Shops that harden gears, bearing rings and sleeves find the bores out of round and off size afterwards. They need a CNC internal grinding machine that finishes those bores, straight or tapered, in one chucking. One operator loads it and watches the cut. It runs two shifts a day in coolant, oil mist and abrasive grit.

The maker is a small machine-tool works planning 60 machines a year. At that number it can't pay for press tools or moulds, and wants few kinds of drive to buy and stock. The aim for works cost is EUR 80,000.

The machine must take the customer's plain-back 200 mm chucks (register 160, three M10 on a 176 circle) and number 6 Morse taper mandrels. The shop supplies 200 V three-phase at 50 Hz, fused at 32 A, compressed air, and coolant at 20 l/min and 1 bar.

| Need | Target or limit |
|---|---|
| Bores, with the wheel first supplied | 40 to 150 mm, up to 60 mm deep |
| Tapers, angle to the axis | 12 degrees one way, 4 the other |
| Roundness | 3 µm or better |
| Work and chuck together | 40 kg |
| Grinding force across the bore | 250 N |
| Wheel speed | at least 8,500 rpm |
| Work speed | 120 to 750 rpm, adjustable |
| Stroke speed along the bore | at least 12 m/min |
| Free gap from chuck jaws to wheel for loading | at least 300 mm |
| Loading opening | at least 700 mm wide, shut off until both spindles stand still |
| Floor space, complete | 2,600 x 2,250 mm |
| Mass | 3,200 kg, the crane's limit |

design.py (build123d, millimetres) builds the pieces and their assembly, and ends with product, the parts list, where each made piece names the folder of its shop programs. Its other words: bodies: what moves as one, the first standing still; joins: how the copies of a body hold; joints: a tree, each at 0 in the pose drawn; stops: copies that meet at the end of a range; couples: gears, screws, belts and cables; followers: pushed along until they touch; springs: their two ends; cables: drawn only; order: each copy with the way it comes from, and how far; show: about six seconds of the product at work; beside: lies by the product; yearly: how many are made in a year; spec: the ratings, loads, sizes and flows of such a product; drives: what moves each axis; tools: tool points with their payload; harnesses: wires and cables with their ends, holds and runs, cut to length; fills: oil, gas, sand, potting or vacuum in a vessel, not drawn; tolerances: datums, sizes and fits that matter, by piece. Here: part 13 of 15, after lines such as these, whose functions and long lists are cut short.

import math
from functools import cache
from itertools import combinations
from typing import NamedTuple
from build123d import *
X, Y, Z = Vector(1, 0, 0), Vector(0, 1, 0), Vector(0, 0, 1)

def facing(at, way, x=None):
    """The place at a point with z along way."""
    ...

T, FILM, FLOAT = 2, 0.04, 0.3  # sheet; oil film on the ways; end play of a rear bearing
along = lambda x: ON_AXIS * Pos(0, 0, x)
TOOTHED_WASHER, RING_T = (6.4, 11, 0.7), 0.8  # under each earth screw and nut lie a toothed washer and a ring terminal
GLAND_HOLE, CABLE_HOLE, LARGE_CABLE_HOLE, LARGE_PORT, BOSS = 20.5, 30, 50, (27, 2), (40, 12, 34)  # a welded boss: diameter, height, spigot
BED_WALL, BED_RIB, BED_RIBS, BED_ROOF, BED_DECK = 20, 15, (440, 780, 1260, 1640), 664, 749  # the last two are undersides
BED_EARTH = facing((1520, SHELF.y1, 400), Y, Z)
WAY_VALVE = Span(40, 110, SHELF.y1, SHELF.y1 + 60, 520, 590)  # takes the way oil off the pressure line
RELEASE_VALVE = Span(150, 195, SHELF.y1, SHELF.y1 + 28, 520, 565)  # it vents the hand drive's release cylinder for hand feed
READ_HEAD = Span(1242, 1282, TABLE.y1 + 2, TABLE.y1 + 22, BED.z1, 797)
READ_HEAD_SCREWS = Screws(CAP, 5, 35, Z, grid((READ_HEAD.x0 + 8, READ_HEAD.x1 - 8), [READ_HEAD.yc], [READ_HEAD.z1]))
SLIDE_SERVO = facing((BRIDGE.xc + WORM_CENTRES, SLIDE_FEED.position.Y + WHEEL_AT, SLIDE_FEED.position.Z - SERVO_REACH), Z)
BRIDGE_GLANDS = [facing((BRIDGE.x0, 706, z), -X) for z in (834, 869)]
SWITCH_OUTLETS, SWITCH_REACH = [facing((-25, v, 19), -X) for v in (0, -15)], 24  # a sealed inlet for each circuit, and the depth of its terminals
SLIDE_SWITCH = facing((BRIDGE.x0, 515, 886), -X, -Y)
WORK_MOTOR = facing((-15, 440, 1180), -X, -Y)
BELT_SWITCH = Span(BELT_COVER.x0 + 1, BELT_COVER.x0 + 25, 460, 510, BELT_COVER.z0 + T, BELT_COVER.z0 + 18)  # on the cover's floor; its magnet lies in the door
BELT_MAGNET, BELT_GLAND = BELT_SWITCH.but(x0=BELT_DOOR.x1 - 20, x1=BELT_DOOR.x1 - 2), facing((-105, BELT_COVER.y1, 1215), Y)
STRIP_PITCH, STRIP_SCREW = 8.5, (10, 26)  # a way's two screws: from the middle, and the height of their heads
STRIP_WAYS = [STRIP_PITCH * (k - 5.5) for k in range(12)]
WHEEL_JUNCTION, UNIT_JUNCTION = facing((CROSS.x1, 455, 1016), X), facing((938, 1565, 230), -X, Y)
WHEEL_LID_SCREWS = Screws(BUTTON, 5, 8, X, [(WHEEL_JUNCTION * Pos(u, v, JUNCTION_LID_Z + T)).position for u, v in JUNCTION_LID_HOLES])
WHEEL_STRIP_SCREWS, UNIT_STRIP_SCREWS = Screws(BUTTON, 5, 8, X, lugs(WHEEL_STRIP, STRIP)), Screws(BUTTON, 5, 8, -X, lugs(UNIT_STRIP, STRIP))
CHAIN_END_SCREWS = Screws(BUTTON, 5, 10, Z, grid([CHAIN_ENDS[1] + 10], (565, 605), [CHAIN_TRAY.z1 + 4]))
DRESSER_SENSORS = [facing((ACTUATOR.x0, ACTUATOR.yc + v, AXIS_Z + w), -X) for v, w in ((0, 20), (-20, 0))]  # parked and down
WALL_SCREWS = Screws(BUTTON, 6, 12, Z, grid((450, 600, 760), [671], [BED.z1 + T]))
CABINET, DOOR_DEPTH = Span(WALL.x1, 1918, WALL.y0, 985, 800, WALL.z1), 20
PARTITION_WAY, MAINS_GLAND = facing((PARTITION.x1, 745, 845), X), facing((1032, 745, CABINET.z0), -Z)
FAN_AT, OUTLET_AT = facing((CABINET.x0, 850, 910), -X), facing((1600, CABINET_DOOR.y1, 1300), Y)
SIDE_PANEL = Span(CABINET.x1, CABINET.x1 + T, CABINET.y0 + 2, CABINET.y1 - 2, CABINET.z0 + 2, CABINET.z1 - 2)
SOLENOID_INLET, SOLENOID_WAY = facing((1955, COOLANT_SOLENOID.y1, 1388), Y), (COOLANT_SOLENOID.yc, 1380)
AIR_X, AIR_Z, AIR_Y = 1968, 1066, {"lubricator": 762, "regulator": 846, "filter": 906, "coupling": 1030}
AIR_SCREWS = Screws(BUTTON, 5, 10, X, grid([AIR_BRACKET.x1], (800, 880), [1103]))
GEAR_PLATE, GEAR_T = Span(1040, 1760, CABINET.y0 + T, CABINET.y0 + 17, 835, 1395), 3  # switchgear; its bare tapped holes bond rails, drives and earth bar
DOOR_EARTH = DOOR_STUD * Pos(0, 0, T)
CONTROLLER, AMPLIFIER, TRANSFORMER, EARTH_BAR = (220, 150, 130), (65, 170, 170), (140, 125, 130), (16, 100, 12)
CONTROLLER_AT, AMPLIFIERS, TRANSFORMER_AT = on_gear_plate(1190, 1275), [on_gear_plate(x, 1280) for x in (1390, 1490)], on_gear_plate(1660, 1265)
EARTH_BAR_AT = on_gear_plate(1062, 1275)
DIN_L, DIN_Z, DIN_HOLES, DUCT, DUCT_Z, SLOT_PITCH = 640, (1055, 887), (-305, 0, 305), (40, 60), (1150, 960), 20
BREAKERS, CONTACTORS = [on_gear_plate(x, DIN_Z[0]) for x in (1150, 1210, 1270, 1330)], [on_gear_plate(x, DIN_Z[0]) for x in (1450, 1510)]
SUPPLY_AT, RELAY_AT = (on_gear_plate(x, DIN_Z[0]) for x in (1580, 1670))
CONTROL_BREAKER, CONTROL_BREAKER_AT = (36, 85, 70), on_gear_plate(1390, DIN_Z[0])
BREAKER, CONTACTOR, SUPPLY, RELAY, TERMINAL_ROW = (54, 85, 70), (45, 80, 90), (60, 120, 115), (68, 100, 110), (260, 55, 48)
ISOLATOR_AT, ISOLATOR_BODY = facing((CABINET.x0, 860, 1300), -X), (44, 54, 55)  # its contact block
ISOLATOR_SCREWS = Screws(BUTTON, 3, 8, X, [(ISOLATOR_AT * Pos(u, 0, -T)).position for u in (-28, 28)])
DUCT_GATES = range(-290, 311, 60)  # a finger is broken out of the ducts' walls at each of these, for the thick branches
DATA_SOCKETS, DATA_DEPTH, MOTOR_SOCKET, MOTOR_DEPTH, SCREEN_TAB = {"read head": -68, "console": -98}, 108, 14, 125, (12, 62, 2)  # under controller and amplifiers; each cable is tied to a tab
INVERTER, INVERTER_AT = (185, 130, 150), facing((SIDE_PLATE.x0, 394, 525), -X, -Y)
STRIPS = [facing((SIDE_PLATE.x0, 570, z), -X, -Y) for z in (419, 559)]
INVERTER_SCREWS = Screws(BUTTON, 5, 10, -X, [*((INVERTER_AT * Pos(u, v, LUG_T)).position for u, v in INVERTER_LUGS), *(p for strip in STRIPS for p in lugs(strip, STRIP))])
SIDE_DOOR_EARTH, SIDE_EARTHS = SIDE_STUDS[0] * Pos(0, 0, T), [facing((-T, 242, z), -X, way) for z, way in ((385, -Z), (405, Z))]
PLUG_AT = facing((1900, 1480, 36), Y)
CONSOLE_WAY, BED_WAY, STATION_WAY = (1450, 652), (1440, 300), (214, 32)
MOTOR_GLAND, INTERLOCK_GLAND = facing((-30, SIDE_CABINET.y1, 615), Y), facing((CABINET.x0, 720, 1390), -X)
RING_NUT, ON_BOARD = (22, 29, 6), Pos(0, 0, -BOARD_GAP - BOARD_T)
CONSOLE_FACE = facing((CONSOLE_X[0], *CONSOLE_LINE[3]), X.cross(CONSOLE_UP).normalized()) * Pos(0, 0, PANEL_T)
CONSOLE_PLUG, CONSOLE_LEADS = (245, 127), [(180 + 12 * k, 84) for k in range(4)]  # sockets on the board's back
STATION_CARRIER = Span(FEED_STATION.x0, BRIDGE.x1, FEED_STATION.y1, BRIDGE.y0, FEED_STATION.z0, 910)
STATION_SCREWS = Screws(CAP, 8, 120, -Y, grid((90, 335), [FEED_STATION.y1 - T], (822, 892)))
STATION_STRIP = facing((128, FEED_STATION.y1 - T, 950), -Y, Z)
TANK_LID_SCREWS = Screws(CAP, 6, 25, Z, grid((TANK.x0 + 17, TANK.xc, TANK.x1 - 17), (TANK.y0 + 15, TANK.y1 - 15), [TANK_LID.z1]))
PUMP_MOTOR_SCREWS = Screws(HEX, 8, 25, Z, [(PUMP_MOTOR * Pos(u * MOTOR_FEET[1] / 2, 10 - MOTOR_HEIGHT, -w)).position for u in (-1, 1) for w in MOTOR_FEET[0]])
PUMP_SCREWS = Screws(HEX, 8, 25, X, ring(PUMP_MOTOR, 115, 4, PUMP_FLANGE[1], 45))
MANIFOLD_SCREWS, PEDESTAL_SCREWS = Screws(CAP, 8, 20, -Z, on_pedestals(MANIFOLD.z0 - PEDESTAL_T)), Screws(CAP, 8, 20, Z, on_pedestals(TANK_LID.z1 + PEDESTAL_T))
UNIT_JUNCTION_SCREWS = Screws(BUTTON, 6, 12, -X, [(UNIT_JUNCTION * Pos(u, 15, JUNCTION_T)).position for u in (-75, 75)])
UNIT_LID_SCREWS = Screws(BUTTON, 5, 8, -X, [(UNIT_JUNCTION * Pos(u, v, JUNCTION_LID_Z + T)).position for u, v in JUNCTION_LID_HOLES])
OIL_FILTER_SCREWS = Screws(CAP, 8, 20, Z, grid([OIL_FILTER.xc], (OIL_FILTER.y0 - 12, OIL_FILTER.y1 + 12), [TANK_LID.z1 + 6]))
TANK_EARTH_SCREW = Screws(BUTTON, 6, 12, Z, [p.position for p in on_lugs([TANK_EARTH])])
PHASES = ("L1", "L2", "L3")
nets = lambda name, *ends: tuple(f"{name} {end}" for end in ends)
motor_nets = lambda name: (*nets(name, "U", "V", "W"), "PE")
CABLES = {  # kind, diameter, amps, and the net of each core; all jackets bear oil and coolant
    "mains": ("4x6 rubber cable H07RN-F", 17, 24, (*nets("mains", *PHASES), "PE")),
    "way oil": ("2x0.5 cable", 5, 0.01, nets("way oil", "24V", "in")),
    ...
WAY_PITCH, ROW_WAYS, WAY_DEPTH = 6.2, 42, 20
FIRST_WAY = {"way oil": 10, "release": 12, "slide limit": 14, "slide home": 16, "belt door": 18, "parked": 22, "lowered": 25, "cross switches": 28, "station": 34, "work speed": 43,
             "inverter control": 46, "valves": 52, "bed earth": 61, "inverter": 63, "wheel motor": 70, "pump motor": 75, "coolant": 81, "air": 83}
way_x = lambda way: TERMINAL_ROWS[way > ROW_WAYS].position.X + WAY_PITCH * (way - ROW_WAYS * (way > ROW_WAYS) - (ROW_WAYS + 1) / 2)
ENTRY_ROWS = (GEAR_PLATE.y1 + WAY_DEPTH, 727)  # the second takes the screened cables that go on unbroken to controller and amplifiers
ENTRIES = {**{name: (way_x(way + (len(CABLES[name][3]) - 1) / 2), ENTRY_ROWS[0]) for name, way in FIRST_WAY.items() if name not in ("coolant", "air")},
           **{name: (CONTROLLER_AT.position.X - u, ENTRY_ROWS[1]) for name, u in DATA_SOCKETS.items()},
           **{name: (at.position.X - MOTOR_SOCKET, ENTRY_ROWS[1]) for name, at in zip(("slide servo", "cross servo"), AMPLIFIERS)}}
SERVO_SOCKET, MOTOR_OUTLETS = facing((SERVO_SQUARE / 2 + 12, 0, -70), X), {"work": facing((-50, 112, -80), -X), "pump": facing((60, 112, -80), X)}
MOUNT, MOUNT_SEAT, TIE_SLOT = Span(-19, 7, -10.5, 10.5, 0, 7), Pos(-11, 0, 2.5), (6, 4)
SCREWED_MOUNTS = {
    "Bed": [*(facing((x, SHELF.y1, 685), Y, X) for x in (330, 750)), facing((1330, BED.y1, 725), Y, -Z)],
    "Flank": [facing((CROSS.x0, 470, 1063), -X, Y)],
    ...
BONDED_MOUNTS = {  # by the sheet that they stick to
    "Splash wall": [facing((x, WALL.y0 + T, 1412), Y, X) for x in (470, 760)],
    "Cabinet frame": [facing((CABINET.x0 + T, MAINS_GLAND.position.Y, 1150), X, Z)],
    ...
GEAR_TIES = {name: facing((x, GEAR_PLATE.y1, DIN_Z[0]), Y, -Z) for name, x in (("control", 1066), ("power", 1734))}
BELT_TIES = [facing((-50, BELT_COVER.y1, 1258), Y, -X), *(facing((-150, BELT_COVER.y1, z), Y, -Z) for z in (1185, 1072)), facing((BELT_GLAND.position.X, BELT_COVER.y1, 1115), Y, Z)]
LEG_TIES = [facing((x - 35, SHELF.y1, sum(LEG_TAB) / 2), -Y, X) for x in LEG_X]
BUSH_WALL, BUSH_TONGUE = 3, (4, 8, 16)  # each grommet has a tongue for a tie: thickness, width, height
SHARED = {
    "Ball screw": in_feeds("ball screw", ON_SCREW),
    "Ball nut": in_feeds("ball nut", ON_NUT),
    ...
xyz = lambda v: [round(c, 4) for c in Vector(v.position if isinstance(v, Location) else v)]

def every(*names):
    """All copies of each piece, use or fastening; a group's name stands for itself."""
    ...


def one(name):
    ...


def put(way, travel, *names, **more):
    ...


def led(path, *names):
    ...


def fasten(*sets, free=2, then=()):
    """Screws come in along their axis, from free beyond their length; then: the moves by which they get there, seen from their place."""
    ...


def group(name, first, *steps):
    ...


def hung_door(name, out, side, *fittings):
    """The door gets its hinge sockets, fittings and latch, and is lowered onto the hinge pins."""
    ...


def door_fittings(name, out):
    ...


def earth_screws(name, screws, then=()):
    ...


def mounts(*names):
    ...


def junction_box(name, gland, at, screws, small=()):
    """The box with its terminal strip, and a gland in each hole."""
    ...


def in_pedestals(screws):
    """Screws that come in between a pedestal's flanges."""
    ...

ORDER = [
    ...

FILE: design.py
    group("tank lid", ["Tank lid"], *mounts("Tank lid"), put(Z, 20, "Pump motor", "Pump motor shaft"), put(X, 55, "Pump", "Pump rotor"), put(Z, 30, "@manifold"), put(Z, 15, "Breather", "Pressure filter"), put(Z, 250, "Return pipe"),
          put(-Z, 50, "Strainer"), *fasten(PUMP_MOTOR_SCREWS, OIL_FILTER_SCREWS),
          *(led([X * 27, way * 60], copy) for copy, way in zip(PUMP_SCREWS.copies, (Y, -Y, -Y, Y))), *in_pedestals(PEDESTAL_SCREWS), *earth_screws("Tank", TANK_EARTH_SCREW)),
    group("tank frame", ["Tank frame"], put(-Z, 10, "Clinch nut M6"), put(X, 10, "Tank boss", *every("Lifting eye")[2:]), put(-X, 10, "Strap", *every("Lifting eye")[:2])),
    junction_box("Unit", "Unit", UNIT_JUNCTION, UNIT_STRIP_SCREWS),
    group("power unit", ["Tank"], put(Z, 290, "Baffle"), put(Z, 290, "@tank frame"), put(-Z, 20, "Tank foot"), put(X, 15, "Drain plug", "Sight glass"), put(Z, 10, "Tank gasket"),
          put(Z, 260, "@tank lid"), put(-X, 20, "@Unit box"), put(Y, 10, "Tank mount"), *fasten(TANK_LID_SCREWS, UNIT_JUNCTION_SCREWS)),
    put(Y, 100, "@power unit"), put(Z, 50, "Mains plug"),
    # lids and doors, once the cables are on their terminals
    put(X, 20, "Wheelhead lid gasket"), put(X, 20, "Wheelhead lid"), put(-X, 20, "Unit lid gasket"), put(-X, 20, "Unit lid"), *fasten(WHEEL_LID_SCREWS, UNIT_LID_SCREWS),
    *hung_door("Inverter", -X, -Y, *door_fittings("Inverter", -X)),
    *hung_door("Cabinet", Y, -X, put(Y, 20, "Outlet filter"), *door_fittings("Cabinet", Y)),
]


# ---------------------------------------------------------------- wiring
HARNESSES = []
STANDS_OUT = {"ferrule": 5, "fork": 11, "ring": 11, "screw": 2, "JST": 12, "M8": 30, "M12": 42, "M17": 52, "RJ45": 22, "pluggable": 10}  # from a terminal or socket to the start of the free length
CORES, POWER_CORES = ("brown", "blue", "black", "white", "grey", "pink", "yellow", "red", "violet"), ("red", "white", "black", "green-yellow", "grey", "brown")
MIST_HOSE, COOLANT_HOSE = (6, 4), (15, 10)
POWER, CONTROL, BOND = "2.5 mm2 black", "0.5 mm2 blue", "4 mm2 green-yellow flex"
BUS_PINS = {"24V": "IN", "0V": "GND", "A": "BUS_A", "B": "BUS_B"}  # as the key boards name them
spot = lambda at: Vector(at.position if isinstance(at, Location) else at)
thick = lambda *names: CABLES[names[0]][1] if len(names) == 1 else 1.2 * math.hypot(*(CABLES[name][1] for name in names))


def rounded(corners, radius):
    """The points of a line whose corners are bent to a radius, or as wide as its legs allow, and its length."""
    legs = [b - a for a, b in zip(corners, corners[1:])]
    halves = [0, *(math.radians(a.get_angle(b)) / 2 for a, b in zip(legs, legs[1:])), 0]
    widest = [leg.length / (math.tan(a) + math.tan(b) + 1e-9) for leg, a, b in zip(legs, halves, halves[1:])]
    points, length = [], sum(leg.length for leg in legs)
    for k, half in enumerate(halves):
        if half > 0.01:
            r, a, b = min(radius, *widest[k - 1:k + 1]), legs[k - 1].normalized(), legs[k].normalized()
            reach = r * math.tan(half)
            length -= 2 * (reach - r * half)
            for point in (corners[k] - a * reach, corners[k] + (b - a).normalized() * r * (1 / math.cos(half) - 1), corners[k] + b * reach):
                if min((point - other).length for other in (corners[0], corners[-1], *points[-1:])) > 12:
                    points.append(point)
    return points, length


class Harness:
    """Ends and holds by name. An end lists the net of each of its pins, and wires and cores find their pins by it."""

    def __init__(self, name, after):
        self.card = {"name": name, "after": every(after)[-1], "ends": {}, "holds": {}, "runs": [], "wires": [], "cables": []}
        self.nodes, self.pins, self.taken = {}, {}, set()
        HARNESSES.append(self.card)

    def end(self, name, on, by, at, out, pins=(), row=None, **more):
        self.card["ends"][name] = {"on": one(on), "by": by, "at": xyz(at), "out": xyz(out), **({"row": xyz(row)} if row else {}), **more}
        self.nodes[name], self.pins[name] = (spot(at) + out * STANDS_OUT.get(by.split()[0], 0), out, out), pins

    def outlet(self, name, on, by, place, pins=None, **more):
        """An end that leaves a place along its z; it has the pins of the cable of its name."""
        self.end(name, on, by, place, Plane(place).z_dir, pins or CABLES[name][3], **more)

    def switch(self, name, on, place, pins):
        """The terminals in a limit switch, and the seal that grips their cable; the run goes on from the seal."""
        self.outlet(name, on, "screw", place * Pos(0, 0, -SWITCH_REACH), pins, pitch=2.5, fitted_in_place=True)
        self.hold(f"{name} seal", place * Pos(0, 0, -4), Plane(place).z_dir, by=on)
        self.run(name, f"{name} seal")

    def socket(self, name, board, number, place, pins, **more):
        out = -Plane(place).z_dir
        self.card["ends"][name] = {"board": one(board), "ref": f"J{number}", **more}
        self.nodes[name], self.pins[name] = (place.position + out * 10, out, out), pins

    def ring(self, name, on, place, **more):
        self.end(name, on, "ring M6", place * Pos(0, 0, TOOTHED_WASHER[2]), Plane(place).x_dir, ("PE",), Plane(place).z_dir, **more)

    def forks(self, name, on, strip, side, first, pins):
        """On one side of a terminal strip, from its way first on."""
        screw = lambda k: strip * Pos(side * STRIP_SCREW[0], STRIP_WAYS[first - 1] + STRIP_PITCH * k, STRIP_SCREW[1])
        self.end(name, on, "fork", screw((len(pins) - 1) / 2), Plane(strip).x_dir * side, pins, Plane(strip).z_dir, fitted_in_place=True)
        self.card["ends"][name]["pins"] = {str(k + 1): xyz(screw(k)) for k, net in enumerate(pins) if net}

    def stripped(self, name, at, along, pins, body="frame"):
        self.card["ends"][name] = {"by": "strip", "at": xyz(at), "along": xyz(along), "body": body}
        self.nodes[name], self.pins[name] = (spot(at), along, -along), pins

    def hold(self, name, at, along, **how):
        self.card["holds"][name] = {**{word: one(piece) for word, piece in how.items()}, "at": xyz(at), "along": xyz(along)}
        self.nodes[name] = (spot(at), along, -along)

    def tie(self, name, on, place, d, aside=0, height=MOUNT.z1):
        self.hold(name, place * Pos(0, aside, height + d / 2 + 0.2), Plane(place).x_dir, tie=on)

    def mount(self, name, where, k, d):
        self.tie(name, f"{where} mount-{k}", (SCREWED_MOUNTS | BONDED_MOUNTS)[where][k - 1], d)

    def bush(self, name, use, k, d, way):
        """A tie on the tongue of a grommet; way is 1 if the run comes out of the hole here, -1 if it goes in."""
        kind, hole = ("Cable bush", CABLE_HOLE) if use in SHARED["Cable bush"] else ("Large cable bush", LARGE_CABLE_HOLE)
        self.tie(name, f"{use}-{k}", SHARED[kind][use][k - 1] * facing((hole / 2 - BUSH_WALL, 0, BUSH_TONGUE[2] - 6), -X, Z * way), d, height=0)

    def gland(self, name, piece, place, way):
        """way: 1 if the run leaves the box here, -1 if it enters."""
        self.hold(name, place * Pos(0, 0, 13), Plane(place).z_dir * way, by=piece)

    def breakout(self, name, hold, ahead):
        """A loose fork so far ahead of a hold."""
        at, along, _ = self.nodes[hold]
        self.hold(name, at + along * ahead, along)

    def later(self, step, *names):
        """Ends and holds that are closed at another step than the one at which the harness is laid."""
        for name in names:
            (self.card["ends"] | self.card["holds"])[name]["after"] = every(step)[-1]

    def run(self, *way, r=40, length=None, **words):
        """Names and corners in turn. A number after a name is a corner so far ahead of it, one before a name a corner so far short of it."""
        stops, via = [k for k, item in enumerate(way) if isinstance(item, str)], [way[0]]
        for i, j in zip(stops, stops[1:]):
            (start, ahead, _), (end, _, short) = self.nodes[way[i]], self.nodes[way[j]]
            corners = [spot(item) if not isinstance(item, (int, float)) else end + short * item if k else start + ahead * item for k, item in enumerate(way[i + 1:j])]
            points, along = rounded([start, *corners, end], r)
            via += [0, *map(xyz, corners), way[j]] if words.get("dressed") else [length or round(along + 0.3), *map(xyz, points), way[j]]
        self.card["runs"].append({"via": via, **words})

    def dress(self, *way, **words):
        self.run(*way, dressed=True, **words)

    def pin(self, end, net):
        """The first free pin of a net, or else its last."""
        pins = [k + 1 for k, own in enumerate(self.pins[end]) if own == net]
        pin = next((k for k in pins if (end, k) not in self.taken), pins[-1])
        self.taken.add((end, pin))
        return str(pin)

    def wire(self, a, b, size, amps, only=None):
        """A wire for each net that both ends have, or for the given nets only."""
        for net in only or [net for net in dict.fromkeys(self.pins[a]) if net and net in self.pins[b]]:
            here, there = net.split(">")[0], net.split(">")[-1]
            kind = size if here != "PE" or "green-yellow" in size else size.rsplit(" ", 1)[0] + " green-yellow"
            self.card["wires"].append([net, f"{a}.{self.pin(a, here)}", f"{b}.{self.pin(b, there)}", kind, 0 if here == "PE" else amps])

    def cable(self, a, b, kind, d, amps, cores):
        colours = POWER_CORES if "PE" in cores else CORES
        named = lambda net: f"{BUS_PINS[net.split()[-1]]}>{net}" if "board" in self.card["ends"][a] else net
        self.card["cables"].append({"kind": kind, "d": d, "from": a, "to": b, "cores": [
            [named(net), self.pin(a, net), self.pin(b, net), colour, 0 if net == "PE" else 0.05 if net.split()[-1] in ("A", "B", "DSL+", "DSL-") else amps] for net, colour in zip(cores, colours)]})

    def cores(self, a, b, kind, d, amps, cores):
        """The cores of a cable go on from the end of its jacket."""
        for net, colour in zip(cores, POWER_CORES if "PE" in cores else CORES):
            if net in self.pins[b]:
                self.wire(a, b, f"{kind.split()[0].split('x')[-1]} mm2 {colour}", amps, [net])

    def hose(self, name, kind, size, *ends):
        """Each end is a piece, a place, the way out, and the union if one is screwed in there."""
        for node, (piece, at, out, *union) in zip(nets(name, "from", "to"), ends):
            self.end(node, piece, "fitting", at, out, fitted_in_place=True, **{"drawn": one(copy) for copy in union})
        self.card["cables"].append({"kind": f"{kind} hose {size[0]}x{size[1]}", "d": size[0], "from": f"{name} from", "to": f"{name} to"})

    def enter(self, name, start=None):
        """A cable from its start comes up through the cabinet's floor, to its terminals or its plug."""
        (x, y), pins, end, entry = ENTRIES[name], CABLES[name][3], f"{name} end", f"{name} entry"
        self.hold(entry, (x, y, CABINET.z0), Z, by="Cable entry")
        if name in FIRST_WAY:
            self.end(end, *on_row(FIRST_WAY[name], pins, -1), pitch=WAY_PITCH, fitted_in_place=True)
            self.run(entry, end)
        else:
            data = name in DATA_SOCKETS
            unit, z = ("Controller", CONTROLLER_AT.position.Z - CONTROLLER[1] / 2) if data else (f"Servo amplifier-{1 + (name == 'cross servo')}", AMPLIFIERS[0].position.Z - AMPLIFIER[1] / 2)
            at = Vector(x, GEAR_PLATE.y1 + (DATA_DEPTH if data else MOTOR_DEPTH) + 0.2, z)
            self.end(end, unit, f"pluggable {3.81 if data else 5.08} {len(pins)}", at, -Z, pins, X, fitted_in_place=True, keyed="coding pins")
            self.hold(f"{name} tab", at - Z * (SCREEN_TAB[1] - 7), Z, tie=unit)
            self.run(entry, 40, (x, at.Y, 1000), f"{name} tab", end, r=150)
        if self.card["after"] in every(CHAIN_END_SCREWS, READ_HEAD_SCREWS):  # laid before the cabinet stands
            self.later(ISOLATOR_SCREWS, *(node for node in (entry, f"{name} tab", end) if node in self.nodes))
        if start:
            self.cable(start, end, *CABLES[name])


def on_row(first, pins, side):
    """The piece, terminal, place, way out, pins and row of some ways of the terminal rows; side 1 is the top."""
    at = ((way_x(first) + way_x(first + len(pins) - 1)) / 2, ENTRY_ROWS[0], DIN_Z[1] + side * TERMINAL_ROW[1] / 2)
    return f"Terminal row-{1 + (first > ROW_WAYS)}", "ferrule", at, Z * side, pins, X


POWER_LANE, CONTROL_LANE = GEAR_PLATE.y1 + 20, GEAR_PLATE.y1 + 46  # in the ducts, power lies at the back and 24 V in front
GATES = {GEAR_PLATE.xc - u + k * 30: room for u in DUCT_GATES for k, room in ((0, 8), (1, 0)) if u - k * 30 >= -300}  # the x of each way through a duct's wall, and the room to each side
DUCT_ENDS = (GEAR_PLATE.xc - DIN_L / 2, GEAR_PLATE.xc + DIN_L / 2)


def on_unit(harness, lane, name, piece, place, size, side, pins, u=0, by="ferrule", **more):
    """Terminals on the top (side 1) or the underside of a unit on the gear plate."""
    harness.end(name, piece, by, (place.position.X + u, lane, place.position.Z + side * size[1] / 2), Z * side, pins, X, **more)


def lay_in_ducts(harness, lane, link, toward, others=()):
    """Every end has a branch into the nearest duct; the two ducts' trunks meet round one end, at a tie on the plate. Returns the upper trunk's far end."""
    branches, last = {}, []
    for name in harness.card["ends"]:
        at = harness.nodes[name][0]
        if name not in others:
            branches.setdefault((min(DUCT_Z, key=lambda z: abs(z - at.Z)), min(GATES, key=lambda x: abs(x - at.X) - GATES[x])), []).append(name)
    for k, z in enumerate(DUCT_Z, 1):
        gates = sorted((x for height, x in branches if height == z), key=lambda x: x * toward)
        forks = gates if len(branches[z, gates[0]]) > 1 or (others and k == 1) else gates[1:]
        for n, x in enumerate(forks, 1):
            harness.hold(f"duct {k}-{n}", (max(x + 22 * toward, DUCT_ENDS[0] - 1), lane, z), X * toward)
        for x in gates:
            for name in branches[z, x]:
                at, out, _ = harness.nodes[name]
                gate = Vector(min(max(at.X, x - GATES[x]), x + GATES[x]), lane, z)
                if at.Y > GEAR_PLATE.y1 + DUCT[1]:  # in by the duct's open front
                    corners = [Vector(at.X, y, z) - out * 8 for y in (at.Y, lane)]
                else:
                    corners = [*[gate - out * (DUCT[0] / 2)] * (math.hypot(at.X - gate.X, at.Y - lane) > 1), gate]
                harness.dress(name, *corners, f"duct {k}-{forks.index(x) + 1 if x in forks else 1}")
        harness.run(*(f"duct {k}-{n + 1}" for n in range(len(forks))), **{"in": one(f"Cable duct-{k}")})
        last.append(f"duct {k}-{len(forks)}")
    harness.tie("link", "Gear plate", GEAR_TIES[link], 16, height=0)
    bends = [(GEAR_TIES[link].position.X + 6 * toward, lane, z) for z in DUCT_Z]
    harness.dress(last[0], bends[0], 25, "link", 25, bends[1], last[1], cover="ties")
    return "duct 1-1"


on_isolator = lambda side: (ISOLATOR_AT.position + X * 35 + Z * side * ISOLATOR_BODY[1] / 2, Z * side)
on_earth_bar = lambda first, count: ("Earth bar", "ferrule", EARTH_BAR_AT * Pos(0, 8 * (7 - first - count / 2), EARTH_BAR[2]), Y, ("PE",) * count, -Z)

def wire_switchgear():
    h = Harness("Switchgear power", ISOLATOR_SCREWS)
    unit = lambda *words, **more: on_unit(h, POWER_LANE, *words, **more)
    loads, primary, secondary = {"wheel": 8.5, "pump": 6, "inverter": 8, "servo": 4}, nets("control", *PHASES[:2]), nets("100V", "L", "N")
    for k, (name, at) in enumerate(zip(loads, BREAKERS), 1):
        unit(f"Q{k} in", f"Breaker-{k}", at, BREAKER, 1, PHASES, pitch=18)
        unit(f"Q{k} out", f"Breaker-{k}", at, BREAKER, -1, nets(name, *PHASES), pitch=18)
    unit("Q5 in", "Control breaker", CONTROL_BREAKER_AT, CONTROL_BREAKER, 1, PHASES[:2], pitch=18)
    unit("Q5 out", "Control breaker", CONTROL_BREAKER_AT, CONTROL_BREAKER, -1, primary, pitch=18)
    for k, name in enumerate(("wheel", "pump"), 1):
        unit(f"K{k} in", f"Contactor-{k}", CONTACTORS[k - 1], CONTACTOR, 1, nets(name, *PHASES), pitch=12)
        unit(f"K{k} out", f"Contactor-{k}", CONTACTORS[k - 1], CONTACTOR, -1, motor_nets(name)[:3], pitch=12)
        unit(f"amplifier {k}", f"Servo amplifier-{k}", AMPLIFIERS[k - 1], AMPLIFIER, -1, (*nets("servo", *PHASES), "PE"), -10, pitch=7.5)
    unit("primary", "Transformer", TRANSFORMER_AT, TRANSFORMER, -1, (*primary, "PE"), 30, pitch=8)
    unit("secondary", "Transformer", TRANSFORMER_AT, TRANSFORMER, -1, (*secondary, secondary[1]), -30, pitch=8)
    on_unit(h, GEAR_PLATE.y1 + DUCT[1] + 14, "supply in", "Power supply", SUPPLY_AT, SUPPLY, 1, (*secondary, "PE"), -10, pitch=7.5)
    unit("standstill", "Safety relay", RELAY_AT, RELAY, -1, (*nets("work", "U", "V"), *nets("wheel", "U", "V")), 16, pitch=7.5)
    unit("supply 0V", "Power supply", SUPPLY_AT, SUPPLY, -1, ("0V",), 20)
    h.end("door earth", *on_row(1, ("PE",), 1))
    for name in ("bed earth", "inverter", "wheel motor", "pump motor"):
        h.end(name, *on_row(FIRST_WAY[name], CABLES[name][3], 1), pitch=WAY_PITCH)
    earthed = {"door earth": BOND, "bed earth": BOND, **dict.fromkeys(("inverter", "wheel motor", "pump motor", "amplifier 1", "amplifier 2"), POWER), **dict.fromkeys(("primary", "supply in"), "1.5 mm2 black")}
    h.end("isolator", "Isolator", "ferrule", *on_isolator(-1), PHASES, Y, pitch=13)
    h.end("earth bar", *on_earth_bar(2, len(earthed) + 2), pitch=8)
    trunk = lay_in_ducts(h, POWER_LANE, "power", 1, ("isolator", "earth bar"))
    h.hold("duct mouth", (DUCT_ENDS[0] + 10, POWER_LANE, DUCT_Z[0]), X)
    h.dress("isolator", 50, (1042, 780, DUCT_Z[0] + 25), (1042, POWER_LANE, DUCT_Z[0]), "duct mouth", cover="ties")
    h.dress("earth bar", 50, (1055, 725, 1195), (1048, POWER_LANE, 1180), (1048, POWER_LANE, DUCT_Z[0]), "duct mouth", cover="ties")
    h.run("duct mouth", trunk, **{"in": one("Cable duct")})
    for a, b, amps in (("isolator", "Q1 in", 24), ("Q1 in", "Q2 in", 17), ("Q2 in", "Q3 in", 12), ("Q3 in", "Q4 in", 6), ("Q4 in", "Q5 in", 1.5)):
        h.wire(a, b, "6 mm2 black", amps)
    for k, name in enumerate(("wheel", "pump"), 1):
        h.wire(f"Q{k} out", f"K{k} in", POWER, loads[name])
        h.wire(f"K{k} out", f"{name} motor", POWER, loads[name])
        h.wire("Q4 out", f"amplifier {k}", POWER, loads["servo"] / 2)
    h.wire("Q3 out", "inverter", POWER, loads["inverter"])
    for source in ("K1 out", "inverter"):
        h.wire(source, "standstill", POWER, 0.01)
    h.wire("Q5 out", "primary", "1.5 mm2 black", 1.5)
    h.wire("secondary", "supply in", "1.5 mm2 red", 2.5)
    for name, size in earthed.items():
        h.wire("earth bar", name, size, 0)
    for name, net in (("secondary", secondary[1]), ("supply 0V", "0V")):  # one pole of each control supply is earthed
        h.wire("earth bar", name, "1.5 mm2 green-yellow", 0, [f"PE>{net}"])

    h = Harness("Switchgear control", ISOLATOR_SCREWS)
    unit = lambda *words, **more: on_unit(h, CONTROL_LANE, *words, **more)
    cores = lambda *names: tuple(net for name in names for net in CABLES[name][3])
    torque_off = lambda name: nets(name, "STO1", "STO2", "STO 0V")
    fan, status, supply = nets("fan", "24V", "0V"), nets("relay", "safe", "reset", "unlock", "still"), ("+24V", "0V")
    plugs = [(*fan, *cores("way oil", "release")), cores("slide limit", "slide home", "parked", "lowered"), cores("valves"), cores("cross switches", "station"), cores("coolant", "air"),
             (*cores("work speed"), *cores("inverter control")[:3], "K1 coil", "K2 coil", *status)]  # no two have as many pins
    unit("CN1", "Controller", CONTROLLER_AT, CONTROLLER, -1, supply, -96, "pluggable 5.08 2")
    for k, pins in enumerate(plugs):
        unit(f"CN{k + 2}", "Controller", CONTROLLER_AT, CONTROLLER, -1, pins, 30 * k - 70, f"Micro-Fit 2x{math.ceil(len(pins) / 2)}")
    unit("supply out", "Power supply", SUPPLY_AT, SUPPLY, -1, 2 * supply, -10, pitch=6)
    unit("relay top", "Safety relay", RELAY_AT, RELAY, 1, ("K1 return", "K2 return", "check 1", "check 3", *status, *torque_off("slide"), *torque_off("cross")), pitch=4.5)
    unit("relay foot", "Safety relay", RELAY_AT, RELAY, -1, (*supply, *cores("belt door"), *torque_off("inverter")), -10, pitch=4.5)
    for k, name in enumerate(("slide", "cross"), 1):
        unit(f"K{k} coil", f"Contactor-{k}", CONTACTORS[k - 1], CONTACTOR, 1, (f"K{k} coil", f"K{k} return", f"check {k}", f"check {k + 1}"), pitch=9)
        unit(f"{name} STO", f"Servo amplifier-{k}", AMPLIFIERS[k - 1], AMPLIFIER, -1, torque_off(name), 14, "pluggable 3.81 3", keyed="coding pins")
    h.end("fan", *on_row(2, fan, 1), pitch=WAY_PITCH)
    for name, first in FIRST_WAY.items():
        if "PE" not in CABLES[name][3]:
            h.end(name, *on_row(first, CABLES[name][3], 1), pitch=WAY_PITCH)
    lay_in_ducts(h, CONTROL_LANE, "control", -1)
    h.wire("supply out", "CN1", "1.5 mm2 blue", 7)
    h.wire("supply out", "relay foot", "1.5 mm2 blue", 0.6)
    for a, b in combinations(h.pins, 2):
        if both := [net for net in h.pins[a] if net in h.pins[b] and net not in supply]:
            h.wire(a, b, CONTROL, CABLES[b][2] if b in CABLES else 0.2, both)

    fronts = [(CONTROLLER_AT * Pos(-90, -25, CONTROLLER[2]), "Controller"), *((at * Pos(u, -20, AMPLIFIER[2]), f"Servo amplifier-{k + 1}") for k, at in enumerate(AMPLIFIERS) for u in (12, -12))]
    for k in (1, 2):
        h = Harness(f"Servo bus {k}", ISOLATOR_SCREWS)
        for name, (at, piece) in zip(("out", "in"), fronts[2 * k - 2:]):
            h.end(name, piece, "RJ45", at, Y, row=X, keyed="marked in and out")
        h.run("out", *((h.nodes[name][0].X, 915, h.nodes[name][0].Z) for name in ("out", "in")), "in", r=50)
        h.card["cables"].append({"kind": "Cat6", "d": 5.5, "from": "out", "to": "in"})

    h = Harness("Fan", ISOLATOR_SCREWS)
    h.end("fan", "Filter fan", "lead", FAN_AT * Pos(-55, 55, -60), X, fan)
    h.end("row", *on_row(2, fan, -1), pitch=WAY_PITCH)
    h.run("fan", 20, 24, "row", r=20)
    h.cable("fan", "row", "2x0.25 cable", 3.8, 0.2, fan)

    h = Harness("Mains", "Mains plug")
    d = CABLES["mains"][1]
    h.end("plug", "Mains plug", "lead", PLUG_AT, -Y, CABLES["mains"][3])
    h.gland("gland", "Mains gland", MAINS_GLAND, -1)
    h.mount("wall", "Cabinet frame", 1, d)
    h.stripped("jacket", h.nodes["wall"][0] + Z * 90, Z, CABLES["mains"][3])
    h.end("isolator", "Isolator", "ferrule", *on_isolator(1), CABLES["mains"][3][:3], Y, pitch=13, fitted_in_place=True)
    h.end("earth bar", *on_earth_bar(1, 1), fitted_in_place=True)
    h.run("plug", 60, *((x, y, d / 2 + 1) for x, y in ((1900, 1290), (1900, 1200), (1350, 1200), (1350, 1030), (1800, 1030), (1800, 860), (1200, 860), (1032, 745))), "gland", r=80)
    h.run("gland", 80, 80, "wall", "jacket", r=200)
    h.dress("jacket", 135, 45, "isolator", cover="yellow sleeve")
    h.dress("jacket", 110, (1062, 810, 1360), 116, "earth bar")  # the longest core, so that it lets go last
    h.cable("plug", "jacket", *CABLES["mains"])
    for name in ("isolator", "earth bar"):
        h.cores("jacket", name, *CABLES["mains"])

    h = Harness("Bed earth", ISOLATOR_SCREWS)
    h.ring("bed", "Bed earth washer", BED_EARTH)
    h.enter("bed earth")
    h.run("bed", 50, 150, "bed earth entry")
    h.wire("bed", "bed earth end", BOND, 0)

    h = Harness("Cabinet door earth", "@Cabinet door")
    h.end("row", *on_row(1, ("PE",), -1))
    h.mount("floor", "Cabinet", 1, CABLES["bed earth"][1])
    h.ring("door", "Cabinet door earth washer", DOOR_EARTH)
    h.dress("row", 40, (1140, 770, 812), (1230, 850, 812), 40, "floor")
    h.run("floor", 130, (1040, 935, 930), (1075, 960, 1010), 40, "door", r=60, length=430)
    h.wire("row", "door", BOND, 0)

    h = Harness("Hose bay", AIR_SCREWS)
    h.outlet("coolant", "Coolant solenoid", "M12 4", facing((SIDE_PANEL.x1, *SOLENOID_WAY), -X), (None, None, *CABLES["coolant"][3][::-1]))
    h.outlet("air", "Pressure switch", "lead", Pos(AIR_X, AIR_Y["regulator"] - 12, AIR_Z + 68))
    h.bush("panel", "Panel bush", 1, thick("air"), -1)
    h.mount("wall", "Partition", 1, thick("coolant", "air"))
    h.breakout("join", "wall", -30)
    h.bush("partition", "Partition bush", 1, thick("coolant", "air"), -1)
    h.breakout("part", "partition", 40)
    h.run("coolant", 75, 60, "join", r=80)
    h.run("air", 28, "panel", 100, 60, "join", r=70)
    h.run("join", "wall", 40, (1830, 757, 900), 42, "partition", "part", r=30)
    for name in ("coolant", "air"):
        h.end(f"{name} end", *on_row(FIRST_WAY[name], CABLES[name][3], -1), pitch=WAY_PITCH, fitted_in_place=True)
        h.run("part", 15, 38, f"{name} end", r=22)
        h.cable(name, f"{name} end", *CABLES[name])


def wire_left_side():
    """Workhead, bridge, valves on the pier and dresser; the trunk runs along the pier's back and under the cabinet."""
    h = Harness("Left side", WALL_SCREWS)
    signals = ["belt door", "slide limit", "slide home", "way oil", "release", "parked", "lowered"]
    hanging = thick("work motor", "belt door")
    h.outlet("work motor", "Work motor", "lead", WORK_MOTOR * MOTOR_OUTLETS["work"])
    h.outlet("belt door", "Belt door switch", "M8 4", facing((BELT_SWITCH.x1, BELT_SWITCH.yc, BELT_SWITCH.zc), X), sorted(CABLES["belt door"][3]), fitted_in_place=True)
    h.tie("inside", "Belt cover floor", BELT_TIES[3] * Rot(180, 0, 0), thick("belt door"), height=T)
    h.gland("belt gland", "Belt gland", BELT_GLAND, 1)
    for name, at, d in zip(("cover 1", "cover 2", "cover 3"), BELT_TIES, (thick("work motor"), thick("work motor"), hanging)):
        h.tie(name, "Belt cover floor", at, d, height=0)
    h.breakout("cover", "cover 3", -25)
    h.mount("roof", "Inverter", 1, hanging)
    h.breakout("roof edge", "roof", 25)
    h.gland("motor gland", "Motor gland", MOTOR_GLAND, -1)
    h.stripped("motor jacket", MOTOR_GLAND * Pos(0, 0, -25), -Y, CABLES["work motor"][3])
    h.forks("motor strip", "Inverter strip-1", STRIPS[0], -1, 3, CABLES["work motor"][3])
    h.run("work motor", 66, 25, "cover 1", 100, "cover 2", "cover", "cover 3", r=68)
    h.run("belt door", 30, 38, "inside", 25, (-105, 505, 1180), 53, "belt gland", 32, (-125, 585, 1165), 25, "cover", r=24)
    h.run("cover 3", 120, (-110, 545, 790), 110, "roof", r=110, length=525, cover="grey sleeve")  # it hangs free, for the work slide's travel and the swivel
    h.run("roof", "roof edge", 78, 70, "motor gland", "motor jacket", r=60)
    h.dress("motor jacket", 50, (-20, 700, 402), 40, "motor strip", cover="ties")
    h.cable("work motor", "motor jacket", *CABLES["work motor"])
    h.cores("motor jacket", "motor strip", *CABLES["work motor"])

    h.mount("pier 1", "Bed", 1, thick(*signals[:5]))
    h.mount("pier 2", "Bed", 2, thick(*signals[:5], "slide servo"))
    h.tie("leg", "Cabinet leg-1", LEG_TIES[0], thick(*signals, "slide servo"), height=0)
    y, z = tuple(h.nodes["pier 1"][0])[1:]
    for name, x in (("bridge", 240), ("valves", 290), ("servo", 490), ("dresser", 830)):
        h.hold(name, (x, y, z), X)
    h.run("roof edge", 25, (10, 795, 725), (110, y, z), "bridge", "valves", "pier 1", r=60)
    h.run("pier 1", "servo", "pier 2", "dresser", 60, 90, "leg", r=120, cover="spiral")
    for k, (name, gland) in enumerate(zip(signals[1:3], BRIDGE_GLANDS)):
        h.switch(name, "Slide limit switch", SLIDE_SWITCH * SWITCH_OUTLETS[1 - k], CABLES[name][3])
        h.gland(f"{name} gland", f"Bridge gland-{k + 1}", gland, -1)
        h.run(f"{name} seal", 24, (-20, 640, 805 + 17 * k), (-48, 680, gland.position.Z - 8), 45, f"{name} gland", 148 + 25 * k, (145 + 25 * k, 702, z), "bridge", r=30)
    h.outlet("way oil", "Way oil valve", "lead", Pos(WAY_VALVE.xc, WAY_VALVE.yc, WAY_VALVE.z1))
    h.outlet("release", "Release valve", "lead", Pos(RELEASE_VALVE.xc, RELEASE_VALVE.yc, RELEASE_VALVE.z1 + 36))
    h.run("way oil", 90, 50, "valves", r=70)
    h.run("release", 40, 40, "valves")
    h.outlet("slide servo", "Slide servo", "M17 6", SLIDE_SERVO * SERVO_SOCKET)
    h.run("slide servo", 52, 52, "servo", r=120)
    h.mount("arm", "Dresser", 1, thick("parked", "lowered"))
    h.breakout("sensors", "arm", -30)
    h.bush("wall", "Wall bush", 2, thick("parked", "lowered") + 2, 1)
    for k, (name, at) in enumerate(zip(signals[5:], DRESSER_SENSORS)):
        h.outlet(name, "Dresser actuator", "M8 4", at * Pos(0, 0, 14), (f"{name} 24V", None, *CABLES[name][3][1:]), exit=xyz(Y), keyed="the lead's length and a marked sleeve")
        h.run(name, "sensors", length=105 + 5 * k)
    h.run("sensors", "arm", 40, (760, 570, 1122), 55, "wall", 45, (790, 725, 1000), (775, 715, 760), 50, "dresser", r=50, cover="sleeve")
    h.breakout("riser", "leg", 36)
    h.run("leg", "riser")
    for name in (*signals, "slide servo"):
        h.enter(name, name)
        h.run("riser", max(ENTRIES[name][0] - h.nodes["riser"][0].X, 30), 60, f"{name} entry", r=70)


def wire_bed():
    """Inverter cabinet, work slide box and console; the trunk lies in the holes of the bed's ribs."""
    h = Harness("Bed", STATION_SCREWS)
    power = (*nets("work", "U", "V"), None, None, "PE", *nets("inverter", *PHASES[::-1]))
    h.hold("left", (200, 470, 400), Vector(1, -1, -0.6).normalized())
    h.hold("rib", (BED_RIBS[0] - 40, 270, 294), X)
    h.bush("back", "Bed bush", 1, 22, 1)
    h.breakout("join", "back", -170)
    h.hold("riser", (BED_WAY[0], 775, 390), Z)
    for n, (name, k, first, pins) in enumerate((("inverter", 0, 3, power), ("work speed", 1, 3, CABLES["work speed"][3]), ("inverter control", 1, 7, CABLES["inverter control"][3])), 1):
        h.bush(f"{name} bush", "Inverter bush", n, thick(name), -1)
        h.stripped(f"{name} jacket", h.nodes[f"{name} bush"][0] - X * 10, X, CABLES[name][3])
        h.forks(name, f"Inverter strip-{k + 1}", STRIPS[k], -1, first, pins)
        h.dress(name, 30, (-68, 623, h.nodes[name][0].Z), 44, f"{name} jacket")
        h.run(f"{name} jacket", f"{name} bush", 90, 70, "left", r=120)
        h.cores(f"{name} jacket", name, *CABLES[name])
        h.enter(name, f"{name} jacket")
    h.forks("station", "Station strip", STATION_STRIP, -1, 2, CABLES["station"][3])
    h.bush("station bush", "Station bush", 1, thick("station"), -1)
    h.stripped("station jacket", h.nodes["station bush"][0] - Y * 8, Y, CABLES["station"][3])
    h.dress("station", 65, (185, -212, 864), 10, "station jacket")
    h.run("station jacket", "station bush", (*STATION_WAY, STATION_CARRIER.zc), (*STATION_WAY, 600), (240, 190, 350), 90, "rib", r=110)
    h.cores("station jacket", "station", *CABLES["station"])
    h.enter("station", "station jacket")
    h.socket("console", "Console board", 1, on_board(CONSOLE_FACE, CONSOLE_PLUG), CABLES["console"][3], fitted_in_place=True)
    h.bush("console bush", "Console bush", 1, thick("console"), -1)
    h.run("console", 50, (1560, -50, 790), (1540, -70, 700), (CONSOLE_WAY[0] + 10, -85, 690), 55, "console bush", r=36, length=350)  # long enough to lay the panel aside
    h.run("console bush", 90, (CONSOLE_WAY[0] + 20, 220, 400), 110, "join", r=130)
    h.enter("console", "console")
    h.run("left", 70, 80, "rib", 400, (BED_RIBS[2], 345, 322), (BED_WAY[0], 400, 310), 30, "join", "back", 85, "riser", r=110, cover="braid")
    for name in ("station", "console", "work speed", "inverter control", "inverter"):
        h.run("riser", 90, 130, f"{name} entry", r=300)

    h = Harness("Read head", READ_HEAD_SCREWS)
    h.outlet("read head", "Table read head", "lead", facing((READ_HEAD.x1, READ_HEAD.yc, READ_HEAD.zc), X))
    h.mount("bed", "Bed", 3, thick("read head"))
    h.enter("read head", "read head")
    h.run("read head", 40, 62, "bed", 70, (1300, 735, 640), 90, "read head entry", r=60)

    h = Harness("Inverter", INVERTER_SCREWS)
    under = lambda u: (INVERTER_AT * Pos(u, -INVERTER[1] / 2, 90), -Z)
    supply, motor = ("PE", *nets("inverter", *PHASES[::-1])), CABLES["work motor"][3]
    h.forks("strip", "Inverter strip-1", STRIPS[0], 1, 3, (*motor, *supply))
    h.end("supply", "Inverter", "ferrule", *under(-15), supply, Y, pitch=8)
    h.end("motor", "Inverter", "ferrule", *under(58), motor, Y, pitch=8)
    h.hold("fork", (-70, 455, 385), -Y)
    h.dress("strip", 40, 25, "fork", cover="ties")
    for name, amps in (("motor", 6.5), ("supply", 8)):
        h.dress("fork", 15, 65, name, cover="ties")
        h.wire(name, "strip", POWER, amps)

    h = Harness("Inverter signals", INVERTER_SCREWS)
    signals = (*CABLES["work speed"][3], None, *CABLES["inverter control"][3])
    h.forks("strip", "Inverter strip-2", STRIPS[1], 1, 3, signals)
    h.end("inverter", "Inverter", "ferrule", INVERTER_AT * Pos(22, -INVERTER[1] / 2, 120), -Z, signals, Y, pitch=3.5)
    h.dress("strip", 42, (-35, 507, 450), (-100, 440, 405), 50, "inverter", cover="ties")
    h.wire("strip", "inverter", CONTROL, 0.02, CABLES["inverter control"][3])
    for net, colour in zip(CABLES["work speed"][3], POWER_CORES):
        h.wire("strip", "inverter", f"0.5 mm2 {colour}", 0.01, [net])

    h = Harness("Inverter cabinet earth", INVERTER_SCREWS)
    h.end("inverter", "Inverter", "ferrule", INVERTER_AT * Pos(72, -INVERTER[1] / 2, 70), -Z, ("PE",))
    h.ring("wall", "Inverter earth washer-1", SIDE_EARTHS[0])
    h.dress("inverter", 110, (-30, 262, 345), 29, "wall")
    h.wire("inverter", "wall", BOND, 0)

    h = Harness("Inverter door earth", "@Inverter door")
    h.ring("wall", "Inverter earth washer-2", SIDE_EARTHS[1])
    h.ring("door", "Inverter door earth washer", SIDE_DOOR_EARTH * Rot(0, 0, 90))
    h.run("wall", 70, (-90, 280, 510), (-170, 285, 450), 60, "door", length=370, cover="spiral")
    h.wire("wall", "door", BOND, 0)


STOP_PLUG = "JST SM 4"
on_board = lambda face, at: face * ON_BOARD * Pos(at)


def device_lead(h, name, piece, place, depth, board, number, socket, pins, colour, pitch=8):
    """Two wires from the lugs of a panel device to its socket on a board."""
    h.end(name, piece, "solder", place * Pos(0, 0, -depth), -Plane(place).z_dir, pins, Plane(place).x_dir, pitch=pitch)
    h.socket(f"J{number}", board, number, socket, pins, keyed="the branch's length and a numbered sleeve")
    for net, shade in zip(pins, (colour, "black")):
        h.wire(f"J{number}", name, f"AWG24 {shade}", 0.02, [net])
